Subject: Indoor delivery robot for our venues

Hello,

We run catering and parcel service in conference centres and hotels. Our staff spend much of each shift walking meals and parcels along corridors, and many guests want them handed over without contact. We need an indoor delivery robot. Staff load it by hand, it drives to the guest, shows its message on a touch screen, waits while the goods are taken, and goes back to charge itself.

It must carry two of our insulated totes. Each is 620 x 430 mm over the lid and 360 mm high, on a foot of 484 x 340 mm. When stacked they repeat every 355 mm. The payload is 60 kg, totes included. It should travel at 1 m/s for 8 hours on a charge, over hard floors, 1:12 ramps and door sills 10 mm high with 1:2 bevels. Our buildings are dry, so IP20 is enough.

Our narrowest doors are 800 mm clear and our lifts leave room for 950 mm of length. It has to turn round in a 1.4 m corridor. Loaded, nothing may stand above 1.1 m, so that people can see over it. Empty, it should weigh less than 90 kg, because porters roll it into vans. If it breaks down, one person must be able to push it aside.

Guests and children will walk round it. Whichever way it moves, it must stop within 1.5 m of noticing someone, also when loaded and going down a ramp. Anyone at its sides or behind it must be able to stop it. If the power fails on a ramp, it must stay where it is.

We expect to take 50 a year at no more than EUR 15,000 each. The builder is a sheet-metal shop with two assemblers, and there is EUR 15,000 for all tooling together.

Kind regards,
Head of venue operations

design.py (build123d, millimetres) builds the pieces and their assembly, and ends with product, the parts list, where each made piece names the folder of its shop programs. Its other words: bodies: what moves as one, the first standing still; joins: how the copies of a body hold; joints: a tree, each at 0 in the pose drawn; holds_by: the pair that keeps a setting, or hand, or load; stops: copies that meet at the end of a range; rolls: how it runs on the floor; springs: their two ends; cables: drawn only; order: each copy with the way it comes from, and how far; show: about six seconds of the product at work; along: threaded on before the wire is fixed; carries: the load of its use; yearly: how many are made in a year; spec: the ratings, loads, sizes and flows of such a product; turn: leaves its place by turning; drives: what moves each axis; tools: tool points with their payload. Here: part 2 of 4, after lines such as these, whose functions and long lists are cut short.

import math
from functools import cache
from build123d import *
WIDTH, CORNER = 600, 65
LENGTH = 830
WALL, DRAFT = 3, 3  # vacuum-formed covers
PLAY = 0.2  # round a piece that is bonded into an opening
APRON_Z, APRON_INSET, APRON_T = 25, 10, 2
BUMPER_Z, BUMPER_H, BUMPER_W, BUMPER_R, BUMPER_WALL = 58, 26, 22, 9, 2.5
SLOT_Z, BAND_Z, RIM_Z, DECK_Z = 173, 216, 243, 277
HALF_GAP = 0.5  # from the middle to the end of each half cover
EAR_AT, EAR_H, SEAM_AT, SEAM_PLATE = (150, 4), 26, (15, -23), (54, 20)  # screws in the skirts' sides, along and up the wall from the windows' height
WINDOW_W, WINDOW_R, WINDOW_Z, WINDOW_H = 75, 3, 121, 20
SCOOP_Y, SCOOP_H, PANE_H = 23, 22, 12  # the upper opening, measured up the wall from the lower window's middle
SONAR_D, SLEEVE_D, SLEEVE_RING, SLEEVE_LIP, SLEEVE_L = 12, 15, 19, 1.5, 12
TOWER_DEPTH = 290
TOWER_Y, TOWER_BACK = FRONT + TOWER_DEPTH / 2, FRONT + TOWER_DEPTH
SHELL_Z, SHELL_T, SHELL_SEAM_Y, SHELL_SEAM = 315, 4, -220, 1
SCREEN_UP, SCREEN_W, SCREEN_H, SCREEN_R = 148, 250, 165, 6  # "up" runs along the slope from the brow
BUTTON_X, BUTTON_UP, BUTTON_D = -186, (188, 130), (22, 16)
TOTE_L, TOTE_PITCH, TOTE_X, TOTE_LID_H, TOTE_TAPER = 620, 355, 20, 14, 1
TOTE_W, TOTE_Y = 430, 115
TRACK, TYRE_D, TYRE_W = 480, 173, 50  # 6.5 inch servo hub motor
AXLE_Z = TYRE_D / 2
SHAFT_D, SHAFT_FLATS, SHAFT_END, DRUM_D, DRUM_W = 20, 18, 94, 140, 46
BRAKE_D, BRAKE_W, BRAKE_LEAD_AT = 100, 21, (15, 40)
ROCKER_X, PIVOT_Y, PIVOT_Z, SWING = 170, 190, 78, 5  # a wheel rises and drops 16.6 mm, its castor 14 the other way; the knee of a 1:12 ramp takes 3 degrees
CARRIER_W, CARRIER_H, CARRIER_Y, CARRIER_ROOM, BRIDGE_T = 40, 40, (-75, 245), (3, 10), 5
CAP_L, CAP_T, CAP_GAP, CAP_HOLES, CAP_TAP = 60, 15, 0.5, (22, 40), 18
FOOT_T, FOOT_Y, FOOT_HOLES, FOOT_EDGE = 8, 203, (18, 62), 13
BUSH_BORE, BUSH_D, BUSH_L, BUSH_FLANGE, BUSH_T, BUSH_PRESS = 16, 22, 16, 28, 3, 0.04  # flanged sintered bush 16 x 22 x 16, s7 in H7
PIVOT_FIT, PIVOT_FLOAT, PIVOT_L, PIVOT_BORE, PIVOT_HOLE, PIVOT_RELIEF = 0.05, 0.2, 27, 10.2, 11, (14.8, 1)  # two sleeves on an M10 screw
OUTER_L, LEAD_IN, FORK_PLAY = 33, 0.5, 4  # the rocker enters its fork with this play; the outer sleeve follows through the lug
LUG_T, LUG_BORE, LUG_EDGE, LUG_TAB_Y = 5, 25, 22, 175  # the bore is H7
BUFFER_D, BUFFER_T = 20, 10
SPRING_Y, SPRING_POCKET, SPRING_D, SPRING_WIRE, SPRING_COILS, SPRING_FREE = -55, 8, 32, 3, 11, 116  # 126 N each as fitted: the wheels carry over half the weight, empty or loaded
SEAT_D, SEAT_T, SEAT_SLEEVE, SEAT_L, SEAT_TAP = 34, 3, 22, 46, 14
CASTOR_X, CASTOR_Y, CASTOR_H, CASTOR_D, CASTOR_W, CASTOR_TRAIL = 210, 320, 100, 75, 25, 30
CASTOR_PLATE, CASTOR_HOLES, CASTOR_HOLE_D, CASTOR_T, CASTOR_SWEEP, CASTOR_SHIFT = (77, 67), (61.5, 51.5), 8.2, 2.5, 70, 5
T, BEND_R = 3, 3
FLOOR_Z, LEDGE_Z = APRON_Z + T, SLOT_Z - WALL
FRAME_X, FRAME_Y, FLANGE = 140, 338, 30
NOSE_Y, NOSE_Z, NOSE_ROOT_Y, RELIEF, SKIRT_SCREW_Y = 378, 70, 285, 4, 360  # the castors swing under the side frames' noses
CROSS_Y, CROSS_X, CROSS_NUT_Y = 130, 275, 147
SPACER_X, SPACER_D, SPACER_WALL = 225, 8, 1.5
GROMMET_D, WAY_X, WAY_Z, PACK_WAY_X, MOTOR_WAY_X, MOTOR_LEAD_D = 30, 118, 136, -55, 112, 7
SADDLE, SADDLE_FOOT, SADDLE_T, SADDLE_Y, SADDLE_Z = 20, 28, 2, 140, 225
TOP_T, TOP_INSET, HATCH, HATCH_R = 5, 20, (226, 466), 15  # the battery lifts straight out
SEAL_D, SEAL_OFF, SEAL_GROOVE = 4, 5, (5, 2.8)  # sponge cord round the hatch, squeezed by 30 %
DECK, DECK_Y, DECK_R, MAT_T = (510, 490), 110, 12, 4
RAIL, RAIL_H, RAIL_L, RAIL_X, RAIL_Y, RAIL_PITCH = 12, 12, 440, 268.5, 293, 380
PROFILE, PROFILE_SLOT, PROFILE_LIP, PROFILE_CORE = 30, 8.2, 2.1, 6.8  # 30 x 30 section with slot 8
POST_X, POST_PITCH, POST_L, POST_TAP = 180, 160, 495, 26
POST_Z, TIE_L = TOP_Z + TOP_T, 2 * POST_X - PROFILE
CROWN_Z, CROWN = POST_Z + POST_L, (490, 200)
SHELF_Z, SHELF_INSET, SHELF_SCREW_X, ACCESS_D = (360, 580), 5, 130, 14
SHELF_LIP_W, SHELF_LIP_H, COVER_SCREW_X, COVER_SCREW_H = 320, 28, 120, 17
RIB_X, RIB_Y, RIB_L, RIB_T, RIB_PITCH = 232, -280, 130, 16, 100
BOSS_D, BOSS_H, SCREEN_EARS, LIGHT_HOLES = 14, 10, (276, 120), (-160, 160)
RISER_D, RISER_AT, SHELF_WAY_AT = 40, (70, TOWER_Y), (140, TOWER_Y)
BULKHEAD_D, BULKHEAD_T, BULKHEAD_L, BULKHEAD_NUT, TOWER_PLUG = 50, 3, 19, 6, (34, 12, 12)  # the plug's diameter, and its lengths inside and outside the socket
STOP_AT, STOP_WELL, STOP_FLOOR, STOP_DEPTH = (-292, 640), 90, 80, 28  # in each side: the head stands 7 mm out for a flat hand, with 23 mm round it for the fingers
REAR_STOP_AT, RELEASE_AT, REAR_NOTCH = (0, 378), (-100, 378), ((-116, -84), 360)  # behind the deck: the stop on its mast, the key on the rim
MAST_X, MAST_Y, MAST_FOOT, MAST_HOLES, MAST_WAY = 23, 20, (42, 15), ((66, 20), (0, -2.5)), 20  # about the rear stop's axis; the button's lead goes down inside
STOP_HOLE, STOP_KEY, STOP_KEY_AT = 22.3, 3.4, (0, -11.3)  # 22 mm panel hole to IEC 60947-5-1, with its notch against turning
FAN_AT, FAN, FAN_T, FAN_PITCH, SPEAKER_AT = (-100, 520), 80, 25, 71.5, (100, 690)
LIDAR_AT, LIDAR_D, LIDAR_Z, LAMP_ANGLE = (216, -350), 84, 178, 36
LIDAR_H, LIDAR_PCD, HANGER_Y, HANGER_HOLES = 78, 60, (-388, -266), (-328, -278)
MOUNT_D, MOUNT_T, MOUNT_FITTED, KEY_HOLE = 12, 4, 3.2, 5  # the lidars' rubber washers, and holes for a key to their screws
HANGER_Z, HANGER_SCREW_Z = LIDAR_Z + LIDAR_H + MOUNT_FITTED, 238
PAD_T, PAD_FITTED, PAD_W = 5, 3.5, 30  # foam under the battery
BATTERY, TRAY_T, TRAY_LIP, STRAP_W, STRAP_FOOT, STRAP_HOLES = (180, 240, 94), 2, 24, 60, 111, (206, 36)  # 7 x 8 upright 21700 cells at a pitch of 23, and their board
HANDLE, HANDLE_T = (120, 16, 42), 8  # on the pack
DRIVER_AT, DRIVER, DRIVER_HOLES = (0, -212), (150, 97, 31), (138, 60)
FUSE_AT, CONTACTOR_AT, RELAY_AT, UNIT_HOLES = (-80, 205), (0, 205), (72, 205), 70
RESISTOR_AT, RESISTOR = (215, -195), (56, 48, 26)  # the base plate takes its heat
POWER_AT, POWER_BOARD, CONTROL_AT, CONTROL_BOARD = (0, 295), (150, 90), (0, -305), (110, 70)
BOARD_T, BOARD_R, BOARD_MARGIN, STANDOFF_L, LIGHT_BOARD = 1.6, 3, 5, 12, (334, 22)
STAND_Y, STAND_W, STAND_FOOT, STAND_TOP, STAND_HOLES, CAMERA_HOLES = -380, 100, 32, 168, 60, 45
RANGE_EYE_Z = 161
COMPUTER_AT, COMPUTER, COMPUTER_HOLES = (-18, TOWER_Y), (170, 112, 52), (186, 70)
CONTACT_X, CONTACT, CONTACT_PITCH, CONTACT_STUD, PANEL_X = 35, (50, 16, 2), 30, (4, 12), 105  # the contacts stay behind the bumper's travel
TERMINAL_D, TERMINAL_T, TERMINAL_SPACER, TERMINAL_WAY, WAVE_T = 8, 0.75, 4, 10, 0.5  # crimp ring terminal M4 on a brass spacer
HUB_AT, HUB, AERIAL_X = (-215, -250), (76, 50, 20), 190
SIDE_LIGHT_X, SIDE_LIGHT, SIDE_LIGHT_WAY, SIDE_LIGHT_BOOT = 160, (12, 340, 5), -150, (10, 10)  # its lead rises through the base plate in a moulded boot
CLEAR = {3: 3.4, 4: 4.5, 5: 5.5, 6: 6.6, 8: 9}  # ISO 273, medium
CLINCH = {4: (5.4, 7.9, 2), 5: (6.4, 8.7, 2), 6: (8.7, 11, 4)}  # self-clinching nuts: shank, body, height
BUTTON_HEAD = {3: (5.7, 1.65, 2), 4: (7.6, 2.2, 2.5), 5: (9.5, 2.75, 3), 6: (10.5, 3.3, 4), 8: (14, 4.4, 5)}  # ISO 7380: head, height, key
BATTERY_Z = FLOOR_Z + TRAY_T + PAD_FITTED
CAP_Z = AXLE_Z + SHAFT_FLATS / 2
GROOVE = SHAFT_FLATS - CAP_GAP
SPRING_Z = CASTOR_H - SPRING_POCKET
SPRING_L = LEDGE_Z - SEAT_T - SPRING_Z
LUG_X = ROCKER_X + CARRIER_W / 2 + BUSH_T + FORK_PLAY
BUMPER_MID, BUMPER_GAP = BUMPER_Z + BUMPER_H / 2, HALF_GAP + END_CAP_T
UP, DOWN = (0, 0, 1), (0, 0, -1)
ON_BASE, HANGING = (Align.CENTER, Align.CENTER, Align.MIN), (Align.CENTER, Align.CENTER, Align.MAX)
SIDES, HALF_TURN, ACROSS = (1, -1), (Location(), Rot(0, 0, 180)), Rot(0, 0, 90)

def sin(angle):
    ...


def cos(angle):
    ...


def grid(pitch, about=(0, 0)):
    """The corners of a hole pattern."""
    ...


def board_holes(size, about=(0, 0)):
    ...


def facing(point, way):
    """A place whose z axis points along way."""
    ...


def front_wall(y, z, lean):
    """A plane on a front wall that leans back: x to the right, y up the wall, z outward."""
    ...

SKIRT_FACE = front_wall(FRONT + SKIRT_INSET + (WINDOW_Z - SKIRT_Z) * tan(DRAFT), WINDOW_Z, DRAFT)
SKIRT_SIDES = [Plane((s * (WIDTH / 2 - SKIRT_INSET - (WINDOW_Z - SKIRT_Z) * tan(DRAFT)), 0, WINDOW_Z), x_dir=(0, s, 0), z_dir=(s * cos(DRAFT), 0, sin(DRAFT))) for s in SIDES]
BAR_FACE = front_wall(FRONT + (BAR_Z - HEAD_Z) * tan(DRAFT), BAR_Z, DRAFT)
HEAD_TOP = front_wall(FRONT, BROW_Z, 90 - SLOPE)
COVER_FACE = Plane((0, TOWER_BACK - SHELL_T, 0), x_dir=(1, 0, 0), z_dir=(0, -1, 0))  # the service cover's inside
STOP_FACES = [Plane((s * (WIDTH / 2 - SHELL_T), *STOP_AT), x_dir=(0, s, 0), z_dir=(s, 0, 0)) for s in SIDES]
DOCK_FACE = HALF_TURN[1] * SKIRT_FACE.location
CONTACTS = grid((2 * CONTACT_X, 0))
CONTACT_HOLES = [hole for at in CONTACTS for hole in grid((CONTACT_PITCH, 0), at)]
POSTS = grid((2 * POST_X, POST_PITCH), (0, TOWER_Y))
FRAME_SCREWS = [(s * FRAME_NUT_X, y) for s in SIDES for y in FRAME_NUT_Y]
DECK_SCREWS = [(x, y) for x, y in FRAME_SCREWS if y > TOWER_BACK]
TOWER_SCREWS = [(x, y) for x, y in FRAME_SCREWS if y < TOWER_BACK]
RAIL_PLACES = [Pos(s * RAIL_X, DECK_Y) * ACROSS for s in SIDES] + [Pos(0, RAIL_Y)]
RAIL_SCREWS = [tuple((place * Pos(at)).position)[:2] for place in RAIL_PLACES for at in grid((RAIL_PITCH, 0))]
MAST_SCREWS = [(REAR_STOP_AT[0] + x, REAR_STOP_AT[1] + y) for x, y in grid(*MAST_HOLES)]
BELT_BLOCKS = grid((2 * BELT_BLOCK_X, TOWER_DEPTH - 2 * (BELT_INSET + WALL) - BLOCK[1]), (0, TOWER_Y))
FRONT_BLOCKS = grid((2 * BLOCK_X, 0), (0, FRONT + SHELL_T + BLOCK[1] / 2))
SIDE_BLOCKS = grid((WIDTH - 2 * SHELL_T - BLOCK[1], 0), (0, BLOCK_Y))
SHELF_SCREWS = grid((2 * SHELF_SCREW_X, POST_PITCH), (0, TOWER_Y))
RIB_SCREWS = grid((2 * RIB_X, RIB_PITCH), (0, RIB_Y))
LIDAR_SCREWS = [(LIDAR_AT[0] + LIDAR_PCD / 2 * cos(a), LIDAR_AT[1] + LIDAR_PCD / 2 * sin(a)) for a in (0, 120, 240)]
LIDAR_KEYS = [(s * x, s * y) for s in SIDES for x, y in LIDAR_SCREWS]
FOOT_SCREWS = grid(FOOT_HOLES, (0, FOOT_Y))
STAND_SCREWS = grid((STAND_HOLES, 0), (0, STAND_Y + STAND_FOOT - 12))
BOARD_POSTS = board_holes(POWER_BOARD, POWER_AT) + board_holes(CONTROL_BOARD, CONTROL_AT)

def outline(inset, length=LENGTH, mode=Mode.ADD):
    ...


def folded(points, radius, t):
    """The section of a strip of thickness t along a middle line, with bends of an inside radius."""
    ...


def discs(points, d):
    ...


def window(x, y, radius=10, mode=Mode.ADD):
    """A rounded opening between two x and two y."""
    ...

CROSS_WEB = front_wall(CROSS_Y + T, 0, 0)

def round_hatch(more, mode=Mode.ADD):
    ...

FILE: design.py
def top_plate_blank():
    with BuildPart() as plate:
        with BuildSketch():
            outline(TOP_INSET)
            round_hatch(0, Mode.SUBTRACT)
            window(REAR_NOTCH[0], (REAR_NOTCH[1], LENGTH / 2), 3, Mode.SUBTRACT)
            discs(FRAME_SCREWS, CLEAR[6])
            discs(POSTS, CLEAR[8])
            discs(BELT_BLOCKS, CLINCH[4][0])
            discs(RAIL_SCREWS, CLINCH[4][0])
            discs(MAST_SCREWS, CLINCH[5][0])
            discs([REAR_STOP_AT], MAST_WAY)
            discs([RISER_AT], RISER_D + 2 * PLAY)
            discs(LIDAR_KEYS, KEY_HOLE)
        extrude(amount=TOP_T)
    return plate.part


def make_top_plate():
    """It lifts off with rim, tower and stop mast on it, once its screws are out, the tower's plug is drawn, and the leads of rear stop and release key are unplugged from the safety relay."""
    with BuildPart() as plate:
        add(top_plate_blank())
        with BuildSketch(Plane.XY.offset(TOP_T)):
            round_hatch(SEAL_OFF + SEAL_GROOVE[0] / 2)
            round_hatch(SEAL_OFF - SEAL_GROOVE[0] / 2, Mode.SUBTRACT)
        extrude(amount=-SEAL_GROOVE[1], mode=Mode.SUBTRACT)
    return plate.part


def make_hatch_seal():
    with BuildPart() as seal:
        with BuildSketch(Plane.XY.offset(SEAL_D / 2), mode=Mode.PRIVATE) as middle:
            round_hatch(SEAL_OFF)
        with BuildSketch(Plane.XZ.offset(-DECK_Y)), Locations((HATCH[0] / 2 + SEAL_OFF, SEAL_D / 2)):
            Circle(SEAL_D / 2)
        sweep(path=middle.sketch.wire())
    return seal.part


def deck_outline(hole):
    with Locations((0, DECK_Y)):
        RectangleRounded(*DECK, DECK_R)
    discs(DECK_SCREWS, hole)


def make_cargo_deck():
    with BuildPart() as deck:
        with BuildSketch():
            deck_outline(CLEAR[6])
            discs(RAIL_SCREWS[4:], CLEAR[4])
        extrude(amount=T)
    return deck.part


def make_deck_mat():
    with BuildPart() as mat:
        with BuildSketch():
            deck_outline(16)
            with Locations(RAIL_PLACES[-1]):
                RectangleRounded(RAIL_L + 2, RAIL + 2, 1, mode=Mode.SUBTRACT)
        extrude(amount=MAT_T)
    return mat.part


def make_tote_rail():
    with BuildPart() as rail:
        Box(RAIL_L, RAIL, RAIL_H, align=ON_BASE)
        with Locations((0, 0, RAIL_H)), GridLocations(RAIL_PITCH, 0, 2, 1):
            Hole(CLEAR[4] / 2)
    return rail.part


def make_slot_spacer():
    with BuildPart() as spacer:
        Cylinder(SPACER_D / 2, BAND_Z - LEDGE_Z, align=ON_BASE)
        Hole(SPACER_D / 2 - SPACER_WALL)
    return spacer.part


def make_battery_tray():
    y, z = BATTERY[1] / 2 + 0.5 + TRAY_T / 2, TRAY_T / 2
    with BuildPart() as tray:
        with BuildSketch(Plane.YZ):
            add(folded([(-y, TRAY_LIP), (-y, z), (y, z), (y, TRAY_LIP)], TRAY_T, TRAY_T))
        extrude(amount=STRAP_FOOT, both=True)
        with Locations(*grid(STRAP_HOLES)):
            Hole(CLEAR[5] / 2)
    return tray.part


def make_battery_pad():
    with BuildPart() as pad:
        with BuildSketch():
            RectangleRounded(BATTERY[0] - 10, BATTERY[1] - 10, 8)
            RectangleRounded(BATTERY[0] - 10 - 2 * PAD_W, BATTERY[1] - 10 - 2 * PAD_W, 8, mode=Mode.SUBTRACT)
        extrude(amount=PAD_T)
    return pad.part


def make_battery_strap():
    x, foot, top = BATTERY[0] / 2 + 0.5 + TRAY_T / 2, TRAY_T / 2, PAD_FITTED + BATTERY[2] + TRAY_T / 2
    with BuildPart() as strap:
        with BuildSketch(Plane.XZ):
            add(folded([(-STRAP_FOOT, foot), (-x, foot), (-x, top), (x, top), (x, foot), (STRAP_FOOT, foot)], TRAY_T, TRAY_T))
        extrude(amount=STRAP_W / 2, both=True)
        with BuildSketch(Plane.XY.offset(top)):  # for the pack's handle
            RectangleRounded(HANDLE[0] + 4, HANDLE[1] + 4, 3)
        extrude(amount=TRAY_T, both=True, mode=Mode.SUBTRACT)
        with Locations(*grid(STRAP_HOLES)):
            Hole(CLEAR[5] / 2)
    return strap.part


def make_lidar_hanger():
    leg, arm = FRAME_X + 1.5 * T, HANGER_Z + T / 2
    with BuildPart() as hanger:
        with BuildSketch(front_wall(HANGER_Y[1], 0, 0)):
            add(folded([(leg, BAND_Z + 3 * WALL), (leg, arm), (LIDAR_AT[0] + LIDAR_D / 2, arm)], BEND_R, T))
        extrude(amount=HANGER_Y[1] - HANGER_Y[0])
        with Locations(*[(x, y, HANGER_Z + T) for x, y in LIDAR_SCREWS]):
            Hole(CLEAR[4] / 2, T)
        with Locations(*[facing((leg, y, HANGER_SCREW_Z), (1, 0, 0)) for y in HANGER_HOLES]):
            Hole(CLINCH[5][0] / 2, T)
    return hanger.part


def make_lidar_washer():
    """The lidar is levelled by drawing its three screws down on these."""
    with BuildPart() as washer:
        Cylinder(MOUNT_D / 2, MOUNT_T, align=ON_BASE)
        Hole(CLEAR[4] / 2)
    return washer.part


EYE_SCREWS = [(s * CAMERA_HOLES / 2, z) for z in (WINDOW_Z, RANGE_EYE_Z) for s in SIDES]
STAND_FACE = front_wall(STAND_Y, 0, 0)


def make_camera_stand():
    with BuildPart() as stand:
        with BuildSketch(Plane.YZ):
            add(folded([(STAND_Y + STAND_FOOT, FLOOR_Z + T / 2), (STAND_Y + T / 2, FLOOR_Z + T / 2), (STAND_Y + T / 2, STAND_TOP)], BEND_R, T))
        extrude(amount=STAND_W / 2, both=True)
        with Locations(*[(x, y, FLOOR_Z + T) for x, y in STAND_SCREWS]):
            Hole(CLEAR[4] / 2, T)
        with BuildSketch(STAND_FACE):
            with Locations(*EYE_SCREWS):
                Circle(CLEAR[3] / 2)
            window((-11, 11), (WINDOW_Z - 8, RANGE_EYE_Z + 3), 4)  # for the plugs
        extrude(amount=-T, mode=Mode.SUBTRACT)
    return stand.part


def make_dock_contact():
    with BuildPart() as contact:
        with BuildSketch():
            RectangleRounded(*CONTACT[:2], 3)
            discs([(0, 0), *grid((CONTACT_PITCH, 0))], CONTACT_STUD[0])  # for flush-head studs; the middle one takes the terminal
        extrude(amount=CONTACT[2])
    return contact.part


# ---------------------------------------------------------------- Suspension, all of it


def make_wheel_carrier():
    """A rocker of square bar: the motor's shaft lies across its front arm, the castor's foot on its tail, and the chassis rests on the pivot between them."""
    with BuildPart() as carrier:
        with Locations((0, sum(CARRIER_Y) / 2, CASTOR_H)):
            Box(CARRIER_W, CARRIER_Y[1] - CARRIER_Y[0], CARRIER_H, align=HANGING)
        with Locations((0, PIVOT_Y, PIVOT_Z)):
            Cylinder(BUSH_D / 2, CARRIER_W, rotation=(0, 90, 0), mode=Mode.SUBTRACT)  # H7
        chamfer(carrier.edges().filter_by(GeomType.CIRCLE), 0.5)
        with Locations((0, SPRING_Y, CASTOR_H)):
            Hole((SPRING_D + 1) / 2, SPRING_POCKET)
        with Locations((0, 0, CAP_Z - CAP_GAP)):  # the step for the cap, and the groove for the shaft
            Box(CARRIER_W, CAP_L + 1, CAP_T, align=ON_BASE, mode=Mode.SUBTRACT)
            Box(CARRIER_W, SHAFT_D + PLAY, GROOVE, align=HANGING, mode=Mode.SUBTRACT)
        with Locations(*[(x, y, CAP_Z - CAP_GAP) for x, y in grid(CAP_HOLES)], *[(x, y, CASTOR_H) for x, y in FOOT_SCREWS]):
            Hole(3, CAP_TAP)
            Hole(2.5, CAP_TAP + 4)
    return carrier.part


def make_castor_foot():
    """Carries the rear castor outboard of the rocker; the right one is turned over."""
    holes = grid(CASTOR_HOLES, (CASTOR_X - ROCKER_X, CASTOR_Y))
    (outer, back), (inner, front), w = holes[0], holes[-1], CARRIER_W / 2
    start, flare = CROSS_Y + FLANGE + 1, PIVOT_Y + LUG_EDGE + 8
    with BuildPart() as foot:
        with BuildSketch() as plan:
            Polygon((-w, start), (w, start), (w, flare), (outer + FOOT_EDGE, front - FOOT_EDGE), (outer + FOOT_EDGE, back + FOOT_EDGE), (inner - FOOT_EDGE, back + FOOT_EDGE), (-w, CARRIER_Y[1]), align=None)
            fillet(plan.vertices(), 8)
            discs(holes, CLEAR[8])
            discs(FOOT_SCREWS, CLEAR[6])
        extrude(amount=FOOT_T / 2, both=True)
    return foot.part


def make_shaft_cap():
    with BuildPart() as cap:
        Box(CARRIER_W, CAP_L, CAP_T, align=ON_BASE)
        with GridLocations(*CAP_HOLES, 2, 2):
            Hole(CLEAR[6] / 2)
    return cap.part


PIVOT_SHOULDER = CARRIER_W / 2 + BUSH_T + PIVOT_FLOAT


def collared_sleeve(d, length):
    """The two sleeves of a rocker meet in its middle, and the pivot screw clamps both to the side frame."""
    journal, collar, (root, r) = (BUSH_BORE - PIVOT_FIT) / 2, d / 2, PIVOT_RELIEF
    with BuildPart() as sleeve:
        with BuildSketch(Plane.XZ):
            Polygon((PIVOT_BORE / 2, 0), (journal - LEAD_IN, 0), (journal, LEAD_IN), (journal, PIVOT_SHOULDER - r), (root / 2 + r, PIVOT_SHOULDER - r), (root / 2 + r, PIVOT_SHOULDER),
                    (collar - LEAD_IN, PIVOT_SHOULDER), (collar, PIVOT_SHOULDER + LEAD_IN), (collar, length - LEAD_IN), (collar - LEAD_IN, length), (PIVOT_BORE / 2, length), align=None)
            discs([(root / 2 + r, PIVOT_SHOULDER - r)], 2 * r)  # relief for the grinding wheel
        revolve(axis=Axis.Z)
    return sleeve.part


def make_pivot_sleeve():
    return collared_sleeve(BUSH_FLANGE, PIVOT_L)


def make_outer_sleeve():
    return collared_sleeve(LUG_BORE - PIVOT_FIT, OUTER_L)


def make_post_bridge():
    """Spans the cross members, and carries the spring's seat."""
    with BuildPart() as bridge:
        with BuildSketch():
            RectangleRounded(CARRIER_W, 2 * (CROSS_Y + FLANGE), 6)
            discs([*grid((0, 2 * CROSS_NUT_Y)), (0, SPRING_Y)], CLEAR[6])
        extrude(amount=BRIDGE_T)
    return bridge.part


def make_spring():
    with BuildPart() as spring:
        Cylinder(SPRING_D / 2, SPRING_L, align=ON_BASE)
        Hole(SPRING_D / 2 - SPRING_WIRE)
    return spring.part


def make_spring_seat():
    """Centres the spring under the bridge; its post carries the upper buffer."""
    with BuildPart() as seat:
        Cylinder(SEAT_D / 2, SEAT_T, align=ON_BASE)
        Cylinder(SEAT_SLEEVE / 2, SEAT_L, align=ON_BASE)
        chamfer(seat.edges().group_by(Axis.Z)[-1], 0.5)
        for d, depth in ((6, SEAT_TAP), (5, SEAT_TAP + 4)):
            Cylinder(d / 2, depth, align=ON_BASE, mode=Mode.SUBTRACT)
    return seat.part


def make_buffer():
    with BuildPart() as buffer:
        Cylinder(BUFFER_D / 2, BUFFER_T, align=ON_BASE)
    return buffer.part


def make_bush():
    with BuildPart() as bush:
        Cylinder(BUSH_FLANGE / 2, BUSH_T, align=ON_BASE)
        with Locations((0, 0, BUSH_T - BUSH_L)):
            Cylinder((BUSH_D + BUSH_PRESS) / 2, BUSH_L, align=ON_BASE)
        Hole(BUSH_BORE / 2)
        rims = bush.edges().filter_by(GeomType.CIRCLE).group_by(Axis.Z)
        chamfer(rims[0] + rims[-1], 0.4)
    return bush.part


def turned(*points):
    """A body about the x axis, from its (x, radius) section."""
    with BuildPart() as body:
        with BuildSketch():
            with BuildLine():
                Polyline(*points, close=True)
            make_face()
        revolve(axis=Axis.X)
    return body.part


BEARING_D, BEARING_W, BEARING_X = 37, 9, 16.5  # 6904 size, inside the hub motor


def make_hub_stator():
    """Fixed shaft and wound stator; the shaft points inboard, along -x, and the shoulders of its flats locate it in the carrier."""
    collar, r = ROCKER_X + CARRIER_W / 2 - TRACK / 2, SHAFT_D / 2
    with BuildPart() as stator:
        add(turned((-SHAFT_END, 4.5), (-SHAFT_END, r - 0.5), (0.5 - SHAFT_END, r), (collar, r), (collar, r + 3), (-DRUM_W / 2 - 3, r + 3), (-DRUM_W / 2 - 3, r), (-11.5, r), (-11.5, 15), (-3, 15), (-3, 40),
                   (-14, 40), (-14, 59), (14, 59), (14, 40), (3, 40), (3, 15), (11.5, 15), (11.5, r), (BEARING_X + BEARING_W / 2, r), (BEARING_X + BEARING_W / 2, 0), (0, 0), (0, 4.5)))
        with Locations(*[(collar, 0, s * (SHAFT_FLATS + SHAFT_D) / 2) for s in SIDES]):
            Box(CARRIER_W + PLAY, SHAFT_D, SHAFT_D, align=(Align.MAX, Align.CENTER, Align.CENTER), mode=Mode.SUBTRACT)
    return stator.part


def make_hub_rotor():
    """The drum with its ring of magnets and two side covers."""
    w, r, seat, near, far = DRUM_W / 2, DRUM_D / 2, BEARING_D / 2, BEARING_X - BEARING_W / 2, BEARING_X + BEARING_W / 2
    with BuildPart() as rotor:
        add(turned((-w - 2, 10.5), (-w - 2, 26), (2 - w, 34), (2 - w, r - 10), (-w, r - 8), (-w, r), (w, r), (w, r - 8), (w - 2, r - 10), (w - 2, 34), (w + 2, 26), (w + 2, 0), (far + 0.5, 0), (far + 0.5, seat), (near, seat),
                   (near, 24), (17, 28), (17, 60), (-17, 60), (-17, 28), (-near, 24), (-near, seat), (-far - 0.5, seat), (-far - 0.5, 10.5)))
    return rotor.part


BRAKE_FACE = -DRUM_W / 2 - 3  # toward the drum


def make_hub_brake():
    """Keyed on the fixed shaft: springs clamp the disc until the coil draws them back."""
    r, back = BRAKE_D / 2, BRAKE_FACE - BRAKE_W
    with BuildPart() as brake:
        add(turned((back, SHAFT_D / 2 + 3), (back, r - 1), (back + 1, r), (BRAKE_FACE, r), (BRAKE_FACE, 30), (BRAKE_FACE - 2, 30), (BRAKE_FACE - 2, r - 4), (BRAKE_FACE - 6, r - 4), (BRAKE_FACE - 6, SHAFT_D / 2 + 3)))
    return brake.part


def make_brake_disc():
    """It turns with the drum."""
    with BuildPart() as disc:
        add(turned((BRAKE_FACE - 5.8, 15), (BRAKE_FACE - 5.8, BRAKE_D / 2 - 5), (BRAKE_FACE - 2.2, BRAKE_D / 2 - 5), (BRAKE_FACE - 2.2, 24), (BRAKE_FACE + 1, 24), (BRAKE_FACE + 1, 15)))
    return disc.part


def make_hub_bearing():
    with BuildPart() as bearing:
        Cylinder(BEARING_D / 2, BEARING_W, rotation=(0, 90, 0))
        Cylinder(SHAFT_D / 2 + 0.03, BEARING_W, rotation=(0, 90, 0), mode=Mode.SUBTRACT)
    return bearing.part


def make_tyre():
    with BuildPart() as tyre:
        with BuildSketch() as section:
            with Locations((0, DRUM_D / 2)):
                Rectangle(TYRE_W, (TYRE_D - DRUM_D) / 2, align=(Align.CENTER, Align.MIN))
            fillet(section.vertices().group_by(Axis.Y)[-1], 9)
            with Locations(*grid((16, 0), (0, TYRE_D / 2))):
                Rectangle(2.5, 4, mode=Mode.SUBTRACT)
        revolve(axis=Axis.X)
    return tyre.part


CASTOR_HUB, CASTOR_AXLE, CASTOR_RACE, CASTOR_RH = 32, 8, 50, 9  # hub length, axle bolt, and the swivel bearing's diameter and height, to the data sheet


def make_castor_plate():
    with BuildPart() as plate:
        with Locations((0, 0, -CASTOR_T / 2)):
            Box(*CASTOR_PLATE, CASTOR_T)
        fillet(plate.edges().filter_by(Axis.Z), 2.5 * CASTOR_T)
        with GridLocations(*CASTOR_HOLES, 2, 2):
            Hole(CASTOR_HOLE_D / 2)
        with Locations((0, 0, -CASTOR_T)):  # upper ball race
            Cone(0.36 * CASTOR_RACE, 0.46 * CASTOR_RACE, 0.45 * CASTOR_RH, rotation=(180, 0, 0), align=ON_BASE)
        floor = CASTOR_T + CASTOR_RH + CASTOR_T
        with Locations((0, 0, -(floor + CASTOR_T) / 2 - 0.2)):  # king pin, riveted under the fork
            Cylinder(CASTOR_AXLE / 2 + 1, floor + 0.4 - CASTOR_T)
        with Locations((0, 0, -floor - 0.2)):
            Cone(0.8 * CASTOR_AXLE + 1, 0.6 * CASTOR_AXLE, 0.3 * CASTOR_AXLE, rotation=(180, 0, 0), align=ON_BASE)
        Cylinder(0.8 * CASTOR_AXLE, CASTOR_T, mode=Mode.SUBTRACT)  # the pin's head lies sunk in the plate
    return plate.part


def make_castor_fork():
    top, axle = -CASTOR_T - CASTOR_RH, CASTOR_D / 2 - CASTOR_H
    with BuildPart() as fork:
        with BuildSketch(Plane.YZ):  # bent sheet: a crown and two legs
            with Locations((0, top - CASTOR_H)):
                RectangleRounded(CASTOR_HUB + 2 * CASTOR_T, 2 * CASTOR_H, 2.5 * CASTOR_T)
                RectangleRounded(CASTOR_HUB, 2 * CASTOR_H - 2 * CASTOR_T, 1.5 * CASTOR_T, mode=Mode.SUBTRACT)
        extrude(amount=2 * CASTOR_D, both=True)
        with BuildSketch(Plane.XZ):  # outline from the side
            with Locations((-CASTOR_TRAIL, axle)):
                Circle(1.3 * CASTOR_AXLE)
            with Locations((0, top - CASTOR_RH / 2)):
                Rectangle(CASTOR_RACE, CASTOR_RH)
            make_hull()
        extrude(amount=CASTOR_D, both=True, mode=Mode.INTERSECT)
        with Locations((0, 0, top)):  # lower ball race
            Cone(CASTOR_RACE / 2, 0.46 * CASTOR_RACE, 0.5 * CASTOR_RH, align=ON_BASE)
        with Locations((0, 0, top)):
            Cylinder(CASTOR_AXLE / 2 + 1.1, 3 * CASTOR_RH, mode=Mode.SUBTRACT)
        with Locations(Location((-CASTOR_TRAIL, 0, axle), (90, 0, 0))):
            Cylinder(CASTOR_AXLE / 2, CASTOR_HUB + 2 * CASTOR_T + 1.6 * CASTOR_AXLE)
        for side in SIDES:  # bolt head and nut
            with BuildSketch(Plane((-CASTOR_TRAIL, side * (CASTOR_HUB / 2 + CASTOR_T), axle), (1, 0, 0), (0, side, 0))):
                RegularPolygon(0.8 * CASTOR_AXLE, 6, major_radius=False)
            extrude(amount=0.65 * CASTOR_AXLE)
    return fork.part


def make_castor_wheel():
    with BuildPart() as wheel:
        with Locations(Location((-CASTOR_TRAIL, 0, CASTOR_D / 2 - CASTOR_H), (90, 0, 0))):
            Cylinder(CASTOR_D / 2, CASTOR_W)
        fillet(wheel.edges().filter_by(GeomType.CIRCLE), 0.16 * CASTOR_W)
        for side in SIDES:
            with Locations(Location((-CASTOR_TRAIL, side * CASTOR_W / 2, CASTOR_D / 2 - CASTOR_H), (90, 0, 0))):
                Cylinder(0.38 * CASTOR_D, 0.06 * CASTOR_W, mode=Mode.SUBTRACT)  # the rim lies in from the tread
                Cylinder(0.33 * CASTOR_D, 0.6 * CASTOR_W, mode=Mode.SUBTRACT)
        with Locations(Location((-CASTOR_TRAIL, 0, CASTOR_D / 2 - CASTOR_H), (90, 0, 0))):
            Cylinder(0.9 * CASTOR_AXLE + 2, CASTOR_HUB - 0.4)
            Cylinder(CASTOR_AXLE / 2 + 0.1, 2 * CASTOR_HUB, mode=Mode.SUBTRACT)
    return wheel.part


# ---------------------------------------------------------------- Tower frame, all of it


def profile_outline():
    h, lip = PROFILE / 2, PROFILE / 2 - PROFILE_LIP
    half = [(h - 0.6, h - 0.6), (h - 2, h), (PROFILE_SLOT / 2, h), (PROFILE_SLOT / 2, lip), (8.25, lip), (8.25, 10.4), (3.9, 6)]
    side = half + [(-x, y) for x, y in half[:0:-1]]
    return [(round(x * cos(a) - y * sin(a), 3), round(x * sin(a) + y * cos(a), 3)) for a in (0, 90, 180, 270) for x, y in side]


def profile(length):
    """A length of the slotted section, tapped M8 at both ends."""
    with BuildPart() as bar:
        with BuildSketch():
            Polygon(*profile_outline(), align=None)
            Circle(PROFILE_CORE / 2, mode=Mode.SUBTRACT)
        extrude(amount=length)
        with Locations((0, 0, 0), (0, 0, length)):
            Cylinder(4, 2 * POST_TAP, mode=Mode.SUBTRACT)
    return bar.part


TIE_Z = [z - PROFILE / 2 for z in SHELF_Z]


def make_tower_post():
    with BuildPart() as post:
        add(profile(POST_L))
        with Locations(*[(0, 0, z - POST_Z) for z in TIE_Z]):
            Cylinder(CLEAR[8] / 2, PROFILE, rotation=(0, 90, 0), mode=Mode.SUBTRACT)
    return post.part


def make_tower_tie():
    return profile(TIE_L)

def make_shelf():
    """Ties the two frames together, carries the shell's blocks, and takes the service cover on its lip."""
    lip = TOWER_BACK - SHELL_T - T / 2
    edge = lip - T / 2 - BEND_R
    with BuildPart() as shelf:
        with BuildSketch():
            with Locations((0, TOWER_Y)):
                outline(SHELF_INSET, TOWER_DEPTH)
            with Locations((0, edge)):
                Rectangle(WIDTH, CORNER, align=(Align.CENTER, Align.MIN), mode=Mode.SUBTRACT)
            with Locations(*POSTS):
                RectangleRounded(PROFILE + 1, PROFILE + 1, 1.5, mode=Mode.SUBTRACT)
            discs(SHELF_SCREWS, CLEAR[5])
            discs(FRONT_BLOCKS + SIDE_BLOCKS + grid(COMPUTER_HOLES, COMPUTER_AT), CLINCH[4][0])
            discs([SHELF_WAY_AT], RISER_D)
            discs(LIDAR_SCREWS, KEY_HOLE)
            discs(BELT_BLOCKS + TOWER_SCREWS, ACCESS_D)  # a driver reaches these screws in the finished tower
            with Locations(*grid((2 * RIB_X, 0), (0, RIB_Y))):  # lets a driver reach the head's screws
                RectangleRounded(40, RIB_PITCH + 30, 15, mode=Mode.SUBTRACT)
        extrude(amount=T)
        with BuildSketch(Plane.YZ):
            add(folded([(edge - T, T / 2), (lip, T / 2), (lip, SHELF_LIP_H)], BEND_R, T))
        extrude(amount=SHELF_LIP_W / 2, both=True)
        with Locations(*[facing((s * COVER_SCREW_X, lip, COVER_SCREW_H), (0, 1, 0)) for s in SIDES]):
            Hole(CLINCH[4][0] / 2, T)
    return shelf.part


def make_crown_plate():
    with BuildPart() as plate:
        with BuildSketch():
            with Locations((0, TOWER_Y)):
                RectangleRounded(*CROWN, 20)
                RectangleRounded(190, POST_PITCH - PROFILE, 15, mode=Mode.SUBTRACT)  # for the screen's leads
            discs(POSTS, CLEAR[8])
            discs(RIB_SCREWS, CLEAR[4])
            discs([SHELF_WAY_AT], RISER_D)
        extrude(amount=T)
    return plate.part


# ---------------------------------------------------------------- Circuit boards


def bare_board(size, holes, d):
    with BuildPart() as board:
        with BuildSketch():
            RectangleRounded(*size, BOARD_R)
            discs(holes, d)
        extrude(amount=BOARD_T)
    return board.part


def make_power_board():
    return bare_board(POWER_BOARD, board_holes(POWER_BOARD), 3.2)


def make_control_board():
    return bare_board(CONTROL_BOARD, board_holes(CONTROL_BOARD), 3.2)


def make_light_board():
    return bare_board(LIGHT_BOARD, [(x, 0) for x in LIGHT_HOLES], 4.3)


# Pin 1 of each keyed socket on the boards; only sockets that do the same job take the same plug
POWER_PLUGS = {"pack": (-58, -36), "safety": (54, -36), "tower": (30, -33), "control": (8, -36), "precharge": (-32, -36), "switch": (-58, 36), "dock": (-30, 36), "charger": (-4, 36), "thermistor": (-67, -22)}
CONTROL_PLUGS = {"supply": (-38, 28), "driver": (-18, 28), "computer": (2, 28), "rear sonar": (26, 28), "front sonar": (-38, -28), "range eye": (-14, -28), "left light": (36, -28), "right light": (18, -28), "relay": (37, -8)}
LIGHT_PLUG = (130, -6)




SOCKET_H = 7
FUSE, CONTACTOR, RELAY = (44, 56, 28), (48, 56, 50), (76, 56, 60)
SIX_PORTS = [(x, y) for y in (-17, 0, 17) for x in (-12, 12)]
RELAY_PORTS = [(x, y) for y in (-17, 0, 17) for x in range(-30, 31, 15)]
CONTACTOR_PORTS = [(-12, -10), (12, -10), (12, 16), (-12, 16)]  # in, out, coil with mirror contact, and a tab on the output
DRIVER_PORTS = [(45, -15), (-45, -15), (14, 20), (-14, 20), (0, -32), (22, -32), (45, 20), (-45, 20)]
LOWER_PORTS = 5
COMPUTER_PORTS = [(16 * (k - 2), 24) for k in range(LOWER_PORTS)] + [(y, 38) for y in range(-42, 43, 12)]
HUB_PORTS = [x for x in range(-25, 26, 10)]
UNIT_Z = FLOOR_Z + SOCKET_H


def sockets(plane, ports, size=12):
    with BuildSketch(plane) as rims:
        with Locations(*ports):
            RectangleRounded(size, size, 1.5)
    return rims.sketch


def cased(size, holes, ports=()):
    """A case on a foot with screw holes, its sockets on top."""
    with BuildPart() as unit:
        Box(*size, align=ON_BASE)
        fillet(unit.edges().filter_by(Axis.Z), 3)
        with BuildSketch():
            RectangleRounded(max(size[0], holes[0] + 12), max(size[1], holes[1] + 14), 3)
            discs(grid(holes), CLEAR[4])
        extrude(amount=T)
        if ports:
            extrude(sockets(Plane.XY.offset(size[2]), ports), amount=SOCKET_H)
    return unit.part


def make_motor_driver():
    return cased((DRIVER_HOLES[0] - 14, *DRIVER[1:]), DRIVER_HOLES, DRIVER_PORTS)


def make_fuse_block():
    return cased(FUSE, (0, UNIT_HOLES), SIX_PORTS)


def make_contactor():
    return cased(CONTACTOR, (0, UNIT_HOLES), CONTACTOR_PORTS)


def make_safety_relay():
    return cased(RELAY, (0, UNIT_HOLES), RELAY_PORTS)


def make_brake_resistor():
    return cased(RESISTOR, (UNIT_HOLES, 0), [(0, 0)])


def make_computer():
    with BuildPart() as computer:
        add(cased(COMPUTER, COMPUTER_HOLES))
        with Locations((0, 0, COMPUTER[2])), GridLocations(0, 10, 1, 10):  # fins
            Box(COMPUTER[0], 6, 12, mode=Mode.SUBTRACT)
        extrude(sockets(Plane.YZ.offset(COMPUTER[0] / 2), COMPUTER_PORTS, 9), amount=3)
    return computer.part


BATTERY_PLUG = (PACK_WAY_X, 85)


def make_battery():
    with BuildPart() as battery:
        Box(*BATTERY, align=ON_BASE)
        fillet(battery.edges(), 4)
        with Locations((*BATTERY_PLUG, BATTERY[2])):
            Box(26, 20, 16, align=ON_BASE)
        with BuildSketch(Plane.XZ.offset(-HANDLE[1] / 2)), Locations((0, BATTERY[2])):
            RectangleRounded(HANDLE[0], 2 * HANDLE[2], 2 * HANDLE_T)
            RectangleRounded(HANDLE[0] - 2 * HANDLE_T, 2 * (HANDLE[2] - HANDLE_T), HANDLE_T, mode=Mode.SUBTRACT)
        extrude(amount=HANDLE[1])
    return battery.part


def make_lidar():
    """It hangs upside down, with its window in the slot."""
    with BuildPart() as lidar:
        Cylinder(LIDAR_D / 2, LIDAR_H, align=ON_BASE)
        fillet(lidar.edges().group_by(Axis.Z)[0], 3)
        with Locations((0, 0, LIDAR_H)), PolarLocations(LIDAR_PCD / 2, 3):
            Hole(2, 10)
        with Locations(LAMP_PLACE):
            Box(*LAMP, align=ON_BASE, mode=Mode.SUBTRACT)
    return lidar.part


LAMP = (10, 4, 34)
LAMP_PLACE = Rot(0, 0, -LAMP_ANGLE) * Pos(0, LAMP[1] / 2 - LIDAR_D / 2, 3)


def make_lidar_lamp():
    with BuildPart() as lamp:
        Box(*LAMP, align=ON_BASE)
    return lamp.part


def eye(size, lenses, lens_d):
    """A sensor bar with tapped holes in its back and lenses in its front."""
    with BuildPart() as bar:
        with BuildSketch():
            RectangleRounded(size[0], size[1], size[1] / 3)
        extrude(amount=size[2])
        with Locations(*grid((CAMERA_HOLES, 0))):
            Hole(1.5, 8)
        with Locations(*[(x, 0, size[2]) for x in lenses]):
            Hole(lens_d / 2, 1)
    return bar.part


def make_depth_camera():
    return eye((90, 25, 25), (-28, -10, 10, 28), 10)


def make_range_sensor():
    return eye((64, 12, 22), (-20, 0, 20), 5)


SONAR_L = 15


def make_sonar():
    """It is pushed into the sleeve from outside, and drawn out again to change it. Its jacket, 1.2 mm thick on a hard core, is squeezed by 12 %."""
    with BuildPart() as sonar:
        Cylinder((SONAR_D + 0.3) / 2, SONAR_L, align=HANGING)
        chamfer(sonar.edges().group_by(Axis.Z)[0], 0.6)
    return sonar.part


def make_sonar_hub():
    with BuildPart() as hub:
        Box(*HUB, align=ON_BASE)
        fillet(hub.edges().filter_by(Axis.Z), 4)
        extrude(sockets(front_wall(-HUB[1] / 2, HUB[2] / 2, 0), [(x, 0) for x in HUB_PORTS], 7), amount=3)
    return hub.part


def make_side_light():
    with BuildPart() as strip:
        Box(*SIDE_LIGHT, align=HANGING)
        fillet(strip.edges().filter_by(Axis.Y).group_by(Axis.Z)[0], 3)
        with Locations((0, SIDE_LIGHT_WAY)):
            Cylinder(SIDE_LIGHT_BOOT[0] / 2, SIDE_LIGHT_BOOT[1], align=ON_BASE)
    return strip.part


SCREEN_DEEP = 22


def make_screen():
    with BuildPart() as screen:
        with BuildSketch():
            RectangleRounded(SCREEN_W, SCREEN_H, SCREEN_R)
        extrude(amount=-SCREEN_DEEP)
        with BuildSketch(Plane.XY.offset(-WALL - BOSS_H)):
            with GridLocations(0, SCREEN_EARS[1], 1, 2):
                SlotCenterToCenter(SCREEN_EARS[0], BOSS_D)
            discs(grid(SCREEN_EARS), CLEAR[4])
        extrude(amount=-2)
    return screen.part


READER = (60, 44, 8)


def make_card_reader():
    with BuildPart() as reader:
        with BuildSketch():
            RectangleRounded(*READER[:2], 4)
        extrude(amount=-READER[2])
    return reader.part


BARREL_L = 28


def panel_barrel(d):
    """A threaded barrel with a bezel, for a round panel hole."""
    with BuildPart() as barrel:
        Cylinder(d / 2 + 1.5, 2, align=ON_BASE)
        chamfer(barrel.edges().group_by(Axis.Z)[-1], 0.8)
        Cylinder(d / 2, BARREL_L, align=HANGING)
        with Locations((0, 0, 2)):
            Hole(d / 2 - 2, 0.6)
    return barrel.part


def panel_nut(d):
    with BuildPart() as nut:
        with BuildSketch(Plane.XY.offset(-WALL)):
            RegularPolygon(d / 2 + 2, 6, major_radius=False)
            Circle(d / 2, mode=Mode.SUBTRACT)
        extrude(amount=-3)
    return nut.part


STOP_D, STOP_COLLAR, STOP_COLLAR_H, STOP_HEAD, STOP_HEAD_H = 22, 29.5, 11, 40, 19  # emergency stop button, to its data sheet
STOP_RISE, STOP_TRAVEL, STOP_NECK, STOP_DEEP, STOP_NUT, STOP_PANEL, STOP_BLOCK = 39, 5, 13, 47, (29, 6), 2, (10, 38)
MAST_H = STOP_AT[1] - STOP_RISE - POST_Z  # the rear button's top is level with the middle of those in the sides


def make_stop_body():
    with BuildPart() as body:
        Cylinder(STOP_COLLAR / 2, STOP_COLLAR_H, align=ON_BASE)
        fillet(body.edges().group_by(Axis.Z)[-1], 1.2)
        Cylinder(STOP_D / 2, STOP_NECK, align=HANGING)
        with Locations(STOP_KEY_AT):
            Cylinder(STOP_KEY / 2 - PLAY, STOP_PANEL, align=HANGING)
        with Locations((0, 0, STOP_COLLAR_H)):
            Hole(0.41 * STOP_D + 0.15, STOP_TRAVEL + 1)  # the head's stem slides here
    return body.part


def make_stop_head():
    r = 0.19 * STOP_HEAD
    with BuildPart() as head:
        with Locations((0, 0, STOP_RISE)):
            Cylinder(STOP_HEAD / 2, STOP_HEAD_H, align=HANGING)
        fillet(head.edges().group_by(Axis.Z)[-1], STOP_HEAD_H / 2)
        fillet(head.edges().group_by(Axis.Z)[0], 1.5)
        with Locations((0, 0, STOP_COLLAR_H - 0.8)):
            Cylinder(0.41 * STOP_D, STOP_RISE - STOP_COLLAR_H - 2, align=ON_BASE)
        with BuildSketch(Plane.XY.offset(STOP_RISE)):  # arrows that show the way to turn
            for a in (0, 120, 240):
                SlotArc(CenterArc((0, 0), r, a, 60), 0.035 * STOP_HEAD)
                with Locations(Location((r * cos(a), r * sin(a)), a + 30)):
                    RegularPolygon(0.07 * STOP_HEAD, 3)
        extrude(amount=-0.7, mode=Mode.SUBTRACT)
    return head.part


def make_stop_nut():
    with BuildPart() as nut:
        with BuildSketch(Plane.XY.offset(-STOP_PANEL)):
            Circle(STOP_NUT[0] / 2)
            with PolarLocations(STOP_NUT[0] / 2, 12):
                Circle(0.05 * STOP_NUT[0], mode=Mode.SUBTRACT)
            Circle(STOP_D / 2, mode=Mode.SUBTRACT)
        extrude(amount=-STOP_NUT[1])
    return nut.part


def make_stop_contacts():
    w, length = STOP_BLOCK
    with BuildPart() as contacts:
        with BuildSketch(Plane.XY.offset(-STOP_NECK)):  # coupling on the body's end
            RectangleRounded(STOP_COLLAR, STOP_COLLAR, 2)
        extrude(amount=-6)
        with Locations((0, 0, -STOP_DEEP)):
            with GridLocations(w, 0, 2, 1):
                Box(w - 0.3, length, STOP_DEEP - STOP_NECK - 6, align=ON_BASE)
            with Locations((0, 0, 8)), GridLocations(w, length, 2, 2):  # the wires go in at the blocks' ends
                Box(4.5, 12, 4.5, mode=Mode.SUBTRACT)
            with GridLocations(w, length - 10, 2, 2):  # sunk terminal screws
                Hole(3.25, 3)
                with Locations((0, 0, 1)):
                    Cylinder(2.75, 2.4, align=ON_BASE)
                    Box(5.5, 1, 1.6, mode=Mode.SUBTRACT)
    return contacts.part


def make_stop_mast():
    """Lifts the rear stop button to a hand's height. Its open side faces the totes, and lets a hand reach the button's nut."""
    relief = T + BEND_R + RELIEF
    with BuildPart() as mast:
        with BuildSketch(Plane.YZ):  # the button's panel, bent forward from the back
            add(folded([(-MAST_Y, MAST_H - T / 2), (MAST_Y, MAST_H - T / 2), (MAST_Y, MAST_H - 2 * relief)], BEND_R, T))
        extrude(amount=MAST_X - 5, both=True)
        fillet(mast.edges().filter_by(Axis.Z).group_by(Axis.Y)[0], 8)
        with BuildSketch(Plane.XY.offset(relief)):
            add(folded([(-MAST_X, -MAST_Y), (-MAST_X, MAST_Y), (MAST_X, MAST_Y), (MAST_X, -MAST_Y)], BEND_R, T))
        extrude(amount=MAST_H - 2 * relief)
        with BuildSketch(Plane.XZ.offset(-MAST_FOOT[1])):  # feet, bent outward from the sides
            for s in SIDES:
                add(folded([(s * MAST_FOOT[0], T / 2), (s * MAST_X, T / 2), (s * MAST_X, 2 * relief)], BEND_R, T))
        extrude(amount=MAST_Y + MAST_FOOT[1])
        with Locations(*[(x, y, T) for x, y in grid(*MAST_HOLES)]):
            Hole(CLEAR[5] / 2, T)
        with Locations((0, 0, MAST_H)):
            Hole(STOP_HOLE / 2, T)
        with Locations(ACROSS * Pos(*STOP_KEY_AT, MAST_H)):
            Hole(STOP_KEY / 2, T)
    return mast.part


def make_tower_socket():
    """Its flange lies under the top plate, and a rib in its mouth keys the plug."""
    d, inside, _ = TOWER_PLUG
    with BuildPart() as socket:
        Cylinder(BULKHEAD_D / 2, BULKHEAD_T, align=HANGING)
        Cylinder(RISER_D / 2, BULKHEAD_L, align=ON_BASE)
        with BuildSketch(Plane.XY.offset(-BULKHEAD_T)):
            Circle(d / 2 + 0.03)
            discs([(d / 2, 0)], 4)
        extrude(amount=inside, mode=Mode.SUBTRACT)
    return socket.part


def make_tower_plug():
    d, inside, outside = TOWER_PLUG
    with BuildPart() as plug:
        with BuildSketch():
            Circle(d / 2)
            discs([(d / 2, 0)], 4.2)
        extrude(amount=inside)
        Cylinder(BULKHEAD_D / 2 - 2, outside, align=HANGING)  # the bayonet ring
    return plug.part


def make_fan():
    with BuildPart() as fan:
        with BuildSketch():
            RectangleRounded(FAN, FAN, 4)
            Circle(FAN / 2 - 2, mode=Mode.SUBTRACT)
            discs(grid((FAN_PITCH, FAN_PITCH)), 4.3)
            Circle(17.5)
        extrude(amount=FAN_T)
        with Locations((0, 0, 1.5)), PolarLocations(FAN / 2 - 12, 4):  # struts
            Box(23, 3, 3)
        with Locations((0, 0, FAN_T / 2 + 2)), PolarLocations(24, 7):  # blades
            Box(22, 20, 1.2, rotation=(40, 0, 0))
    return fan.part


SPEAKER_D, SPEAKER_H = 57, 17


def make_speaker():
    with BuildPart() as speaker:
        with BuildSketch(Plane.XZ):
            Polygon((0, 7), (9, 7), (SPEAKER_D / 2 - 4, 0), (SPEAKER_D / 2, 0), (SPEAKER_D / 2, 3), (16, 10), (16, SPEAKER_H), (0, SPEAKER_H), align=None)
        revolve(axis=Axis.Z)
    return speaker.part


AERIAL_D, AERIAL_H = 46, 14


def make_aerial():
    with BuildPart() as aerial:
        Cylinder(AERIAL_D / 2, AERIAL_H, align=ON_BASE)
        fillet(aerial.edges().group_by(Axis.Z)[-1], 6)
    return aerial.part


# ---------------------------------------------------------------- Standard parts


@cache
def make_screw(standard, d, length):
    head, high, key = BUTTON_HEAD[d] if standard == "ISO7380" else ({4: 7, 6: 10, 10: 16}[d], d, {4: 3, 6: 5, 10: 8}[d])
    with BuildPart() as screw:
        Cylinder(head / 2, high, align=ON_BASE)
        fillet(screw.edges().group_by(Axis.Z)[-1], 0.8 * high if standard == "ISO7380" else 0.4)
        Cylinder(d / 2, length, align=HANGING)
        with BuildSketch(Plane.XY.offset(high)):
            RegularPolygon(key / 2, 6, major_radius=False)
        extrude(amount=-0.6 * high, mode=Mode.SUBTRACT)
    return screw.part


def ring(bore, *steps):
    """Stacked cylinders (diameter, from z, to z) about one bore."""
    with BuildPart() as body:
        for d, low, high in steps:
            with Locations((0, 0, low)):
                Cylinder(d / 2, high - low, align=ON_BASE)
        Hole(bore / 2)
    return body.part


@cache
def make_clinch_nut(size):
    shank, body, high = CLINCH[size]
    return ring(size, (shank, -0.9, 0), (body, 0, high))


def make_grommet(hole, panel, bore=None):
    return ring(bore or 0.8 * hole, (hole + 5, 0, 2), (hole, -panel, 0), (hole + 5, -panel - 2, -panel))


NUTS = {4: (7, 3.2, 5), 8: (13, 6.8, 9.2), 10: (16, 8.4, 11.4)}  # across flats, height, and height with a nylon insert


def make_nut(d):  # ISO 4032
    flats, body, _ = NUTS[d]
    with BuildPart() as nut:
        with BuildSketch():
            RegularPolygon(flats / 2, 6, major_radius=False)
        extrude(amount=body)
        Hole(d / 2)
    return nut.part


def make_lock_nut(d):
    flats, _, high = NUTS[d]
    with BuildPart() as nut:
        add(make_nut(d))
        Cylinder(0.47 * flats, high, align=ON_BASE)
        Hole(d / 2)
    return nut.part


def make_contact_stud():
    with BuildPart() as stud:
        Cylinder(CONTACT_STUD[0] / 2, CONTACT_STUD[1], align=ON_BASE)
        chamfer(stud.edges().group_by(Axis.Z)[-1], 0.45)
    return stud.part


TERMINAL_NECK, TERMINAL_BARREL, TERMINAL_SLEEVE = 7, (3.3, 4.8), (4.3, 10)  # diameters and lengths, to its data sheet


def make_terminal_ring():
    d, length = TERMINAL_BARREL
    with BuildPart() as terminal:
        with BuildSketch():
            Circle(TERMINAL_D / 2)
            Rectangle(TERMINAL_NECK - 0.2, 0.85 * d, align=(Align.MIN, Align.CENTER))
            Circle(2.15, mode=Mode.SUBTRACT)
        extrude(amount=TERMINAL_T)
        with BuildSketch(Plane.YZ.offset(TERMINAL_NECK - 0.8)):
            with Locations((0, d / 2)):
                Circle(d / 2)
                Circle(d / 2 - TERMINAL_T, mode=Mode.SUBTRACT)
        extrude(amount=length)
    return terminal.part


def make_terminal_sleeve():
    with BuildPart() as sleeve:
        with BuildSketch(Plane.YZ.offset(TERMINAL_NECK)):
            with Locations((0, TERMINAL_BARREL[0] / 2)):
                Circle(TERMINAL_SLEEVE[0] / 2)
                Circle(TERMINAL_BARREL[0] / 2 + 0.03, mode=Mode.SUBTRACT)
        extrude(amount=TERMINAL_SLEEVE[1])
    return sleeve.part


def make_wire_saddle():
    with BuildPart() as saddle:
        Box(SADDLE_FOOT, SADDLE_FOOT, SADDLE_T, align=ON_BASE)
        with BuildSketch(Plane.YZ):
            with Locations((0, SADDLE_T + SADDLE / 2)):
                RectangleRounded(SADDLE + 3, SADDLE + 3, 3)
                RectangleRounded(SADDLE, SADDLE, 1.5, mode=Mode.SUBTRACT)
            with Locations((0, SADDLE_T + SADDLE)):  # the leads are pressed in here
                Rectangle(1, 4, mode=Mode.SUBTRACT)
        extrude(amount=4, both=True)
    return saddle.part


def make_hammer_nut():
    with BuildPart() as nut:
        Box(7.8, 16, 4.2, align=HANGING)
        chamfer(nut.edges().filter_by(Axis.X).group_by(Axis.Z)[0], 1.8)
        Box(7.8, 7.8, 1.6, align=ON_BASE)
        Hole(2.5)
    return nut.part


# ---------------------------------------------------------------- Where the copies stand; of a pair, the first is the left (+x) or the front one


def both(*places):
    return [turn * place for turn in HALF_TURN for place in places]


def level(points, z, way=UP):
    return [facing((x, y, z), way) for x, y in points]


FLIP = Rot(180, 0, 0)
HOME = [Location()]
ROCKERS = [Pos(s * ROCKER_X, 0) for s in SIDES]
SPRINGS = grid((2 * ROCKER_X, 0), (0, SPRING_Y))
PIVOT_ENDS = [rocker * facing((0, PIVOT_Y, PIVOT_Z), (s, 0, 0)) for rocker in ROCKERS for s in SIDES]
OUTER_ENDS, INNER_ENDS = PIVOT_ENDS[::3], PIVOT_ENDS[1:3]
CASTORS = grid((2 * CASTOR_X, 2 * CASTOR_Y))
WHEELS = both(Pos(TRACK / 2, 0, AXLE_Z))
TRAILING = [at * Rot(0, 0, -90) for at in level(CASTORS, CASTOR_H)]
TOTE_PLACES = [Pos(TOTE_X, TOTE_Y, DECK_Z + MAT_T + k * TOTE_PITCH) for k in (0, 1)]
BUTTONS = [HEAD_TOP.location * Pos(BUTTON_X, up) for up in BUTTON_UP]
SCREEN = HEAD_TOP.location * Pos(0, SCREEN_UP)
SCREEN_BOSSES = [SCREEN * Pos(x, y, -WALL) * FLIP for x, y in grid(SCREEN_EARS)]
LIGHT_BOSSES = [BAR_FACE.location * Pos(x, 0, -WALL) * FLIP for x in LIGHT_HOLES]
STOPS = [face.location * Pos(0, 0, -STOP_DEPTH) for face in STOP_FACES] + [Pos(*REAR_STOP_AT, POST_Z + MAST_H) * ACROSS]
RELEASE = Pos(*RELEASE_AT, DECK_Z)
FAN_SCREWS = [COVER_FACE.location * Pos(x, z) for x, z in grid((FAN_PITCH, FAN_PITCH), FAN_AT)]
CASTOR_SCREWS = [hole for at in CASTORS for hole in grid(CASTOR_HOLES, at)]
TIE_ENDS = [facing((x + math.copysign(PROFILE / 2, x), y, z), (x, 0, 0)) for z in TIE_Z for x, y in POSTS]
TERMINAL_SEATS = [DOCK_FACE * Pos(at) * Rot(0, 0, 90) * FLIP for at in CONTACTS]
TERMINALS = [at * Pos(0, 0, TERMINAL_SPACER) for at in TERMINAL_SEATS]
REAR_WEB, FRONT_WEB = (turn * CROSS_WEB.location * Pos(0, 0, T) for turn in HALF_TURN)
BOARD_Z = APRON_Z + STANDOFF_L

PLACES = {
    "Base plate": HOME,
    "Cross member": both(HALF_TURN[1]),
    "Side frame": both(Location()),
    "Pivot lug": [Pos(s * (LUG_X + LUG_T / 2), 0) for s in SIDES],
    "Castor bracket": [Pos(s * CASTOR_X, 0) * HALF_TURN[1] for s in SIDES],
    "Dock bracket": [HALF_TURN[1]],
    "Castor plate": level(CASTORS, CASTOR_H),
    "Castor fork": TRAILING,
    "Castor wheel": TRAILING,
    "Castor nut": [Pos(x, y, CASTOR_H + (FOOT_T if y > 0 else T)) for x, y in CASTOR_SCREWS],
    "Buffer": level(SPRINGS, FLOOR_Z) + level(SPRINGS, LEDGE_Z - SEAT_L, DOWN),
    "Wheel carrier": ROCKERS,
    "Bush": [at * Pos(0, 0, CARRIER_W / 2) for at in PIVOT_ENDS],
    "Pivot sleeve": INNER_ENDS,
    "Outer sleeve": OUTER_ENDS,
    "Pivot nut": [facing((s * FRAME_X, PIVOT_Y, PIVOT_Z), (-s, 0, 0)) for s in SIDES],
    "Castor foot": [rocker * Pos(0, 0, CASTOR_H + FOOT_T / 2) * Rot(0, 180 * k, 0) for k, rocker in enumerate(ROCKERS)],
    "Shaft cap": [rocker * Pos(0, 0, CAP_Z) for rocker in ROCKERS],
    "Hub stator": WHEELS,
    "Hub rotor": WHEELS,
    "Hub brake": WHEELS,
    "Brake disc": WHEELS,
    "Hub bearing": [wheel * Pos(s * BEARING_X, 0) for wheel in WHEELS for s in SIDES],
    "Tyre": WHEELS,
    "Spring": level(SPRINGS, SPRING_Z),
    "Spring seat": level(SPRINGS, LEDGE_Z, DOWN),
    "Post bridge": [rocker * Pos(0, 0, LEDGE_Z) for rocker in ROCKERS],
    "Frame grommet": [web * Pos(x, WAY_Z) for web, x in ((FRONT_WEB, WAY_X), (REAR_WEB, -WAY_X), (REAR_WEB, WAY_X), (REAR_WEB, PACK_WAY_X))],
    "Motor grommet": [FRONT_WEB * Pos(-s * MOTOR_WAY_X, AXLE_Z) for s in SIDES],
    "Wire saddle": both(*[Plane((FRAME_X, s * SADDLE_Y, SADDLE_Z), x_dir=(0, 1, 0), z_dir=(-1, 0, 0)).location for s in SIDES]),
    "Side light": level(grid((2 * SIDE_LIGHT_X, 0)), APRON_Z),
    "Battery tray": [Pos(0, 0, FLOOR_Z)],
    "Battery pad": [Pos(0, 0, FLOOR_Z + TRAY_T)],
    "Battery": [Pos(0, 0, BATTERY_Z)],
    "Battery strap": [Pos(0, 0, FLOOR_Z + TRAY_T)],
    "Motor driver": level([DRIVER_AT], FLOOR_Z),
    "Fuse block": level([FUSE_AT], FLOOR_Z),
    "Contactor": level([CONTACTOR_AT], FLOOR_Z),
    "Safety relay": level([RELAY_AT], FLOOR_Z),
    "Brake resistor": level([RESISTOR_AT], FLOOR_Z),
    "Standoff": level(BOARD_POSTS, APRON_Z),
    "Power board": level([POWER_AT], BOARD_Z),
    "Control board": level([CONTROL_AT], BOARD_Z),
    "Camera stand": HOME,
    "Depth camera": [STAND_FACE.location * Pos(0, WINDOW_Z)],
    "Range sensor": [STAND_FACE.location * Pos(0, RANGE_EYE_Z)],
    "Apron": both(Location()),
    "Bumper": both(Location()),
    "Bumper bar": both(Location()),
    "Contact strip": both(Location()),
    "Bumper cap": both(*[front_wall(-HALF_GAP, BUMPER_MID, 0).location * Pos(s * (WIDTH / 2 - APRON_INSET + BUMPER_W / 2), 0) for s in SIDES]),
    "Front skirt": HOME,
    "Window bezel": [SKIRT_FACE.location],
    "Camera window": [SKIRT_FACE.location * Pos(0, 0, -WALL)],
    "Range window": [SKIRT_FACE.location * Pos(0, SCOOP_Y + SCOOP_H - PLAY - PANE_H / 2, -WALL)],
    "Rear skirt": [HALF_TURN[1]],
    "Seam plate": [side.location * Pos(0, SEAM_AT[1], -WALL - T) for side in SKIRT_SIDES],
    "Dock contact": [DOCK_FACE * Pos(at) for at in CONTACTS],
    "Contact stud": [DOCK_FACE * Pos(x + k * CONTACT_PITCH / 2, y, CONTACT[2]) * FLIP for x, y in CONTACTS for k in (-1, 0, 1)],
    "Contact nut": [DOCK_FACE * Pos(x, y, -WALL) * FLIP for x, y in CONTACT_HOLES],
    "Terminal spacer": TERMINAL_SEATS,
    "Terminal ring": TERMINALS,
    "Terminal sleeve": TERMINALS,
    "Terminal washer": [at * Pos(0, 0, TERMINAL_T) for at in TERMINALS],
    "Terminal nut": [at * Pos(0, 0, TERMINAL_T + WAVE_T) for at in TERMINALS],
    "Main switch": [DOCK_FACE * Pos(PANEL_X, 0)],
    "Charging socket": [DOCK_FACE * Pos(-PANEL_X, 0)],
    "Panel nut M22": [DOCK_FACE * Pos(PANEL_X, 0), BUTTONS[0]],
    "Panel nut M16": [DOCK_FACE * Pos(-PANEL_X, 0), BUTTONS[1], RELEASE],
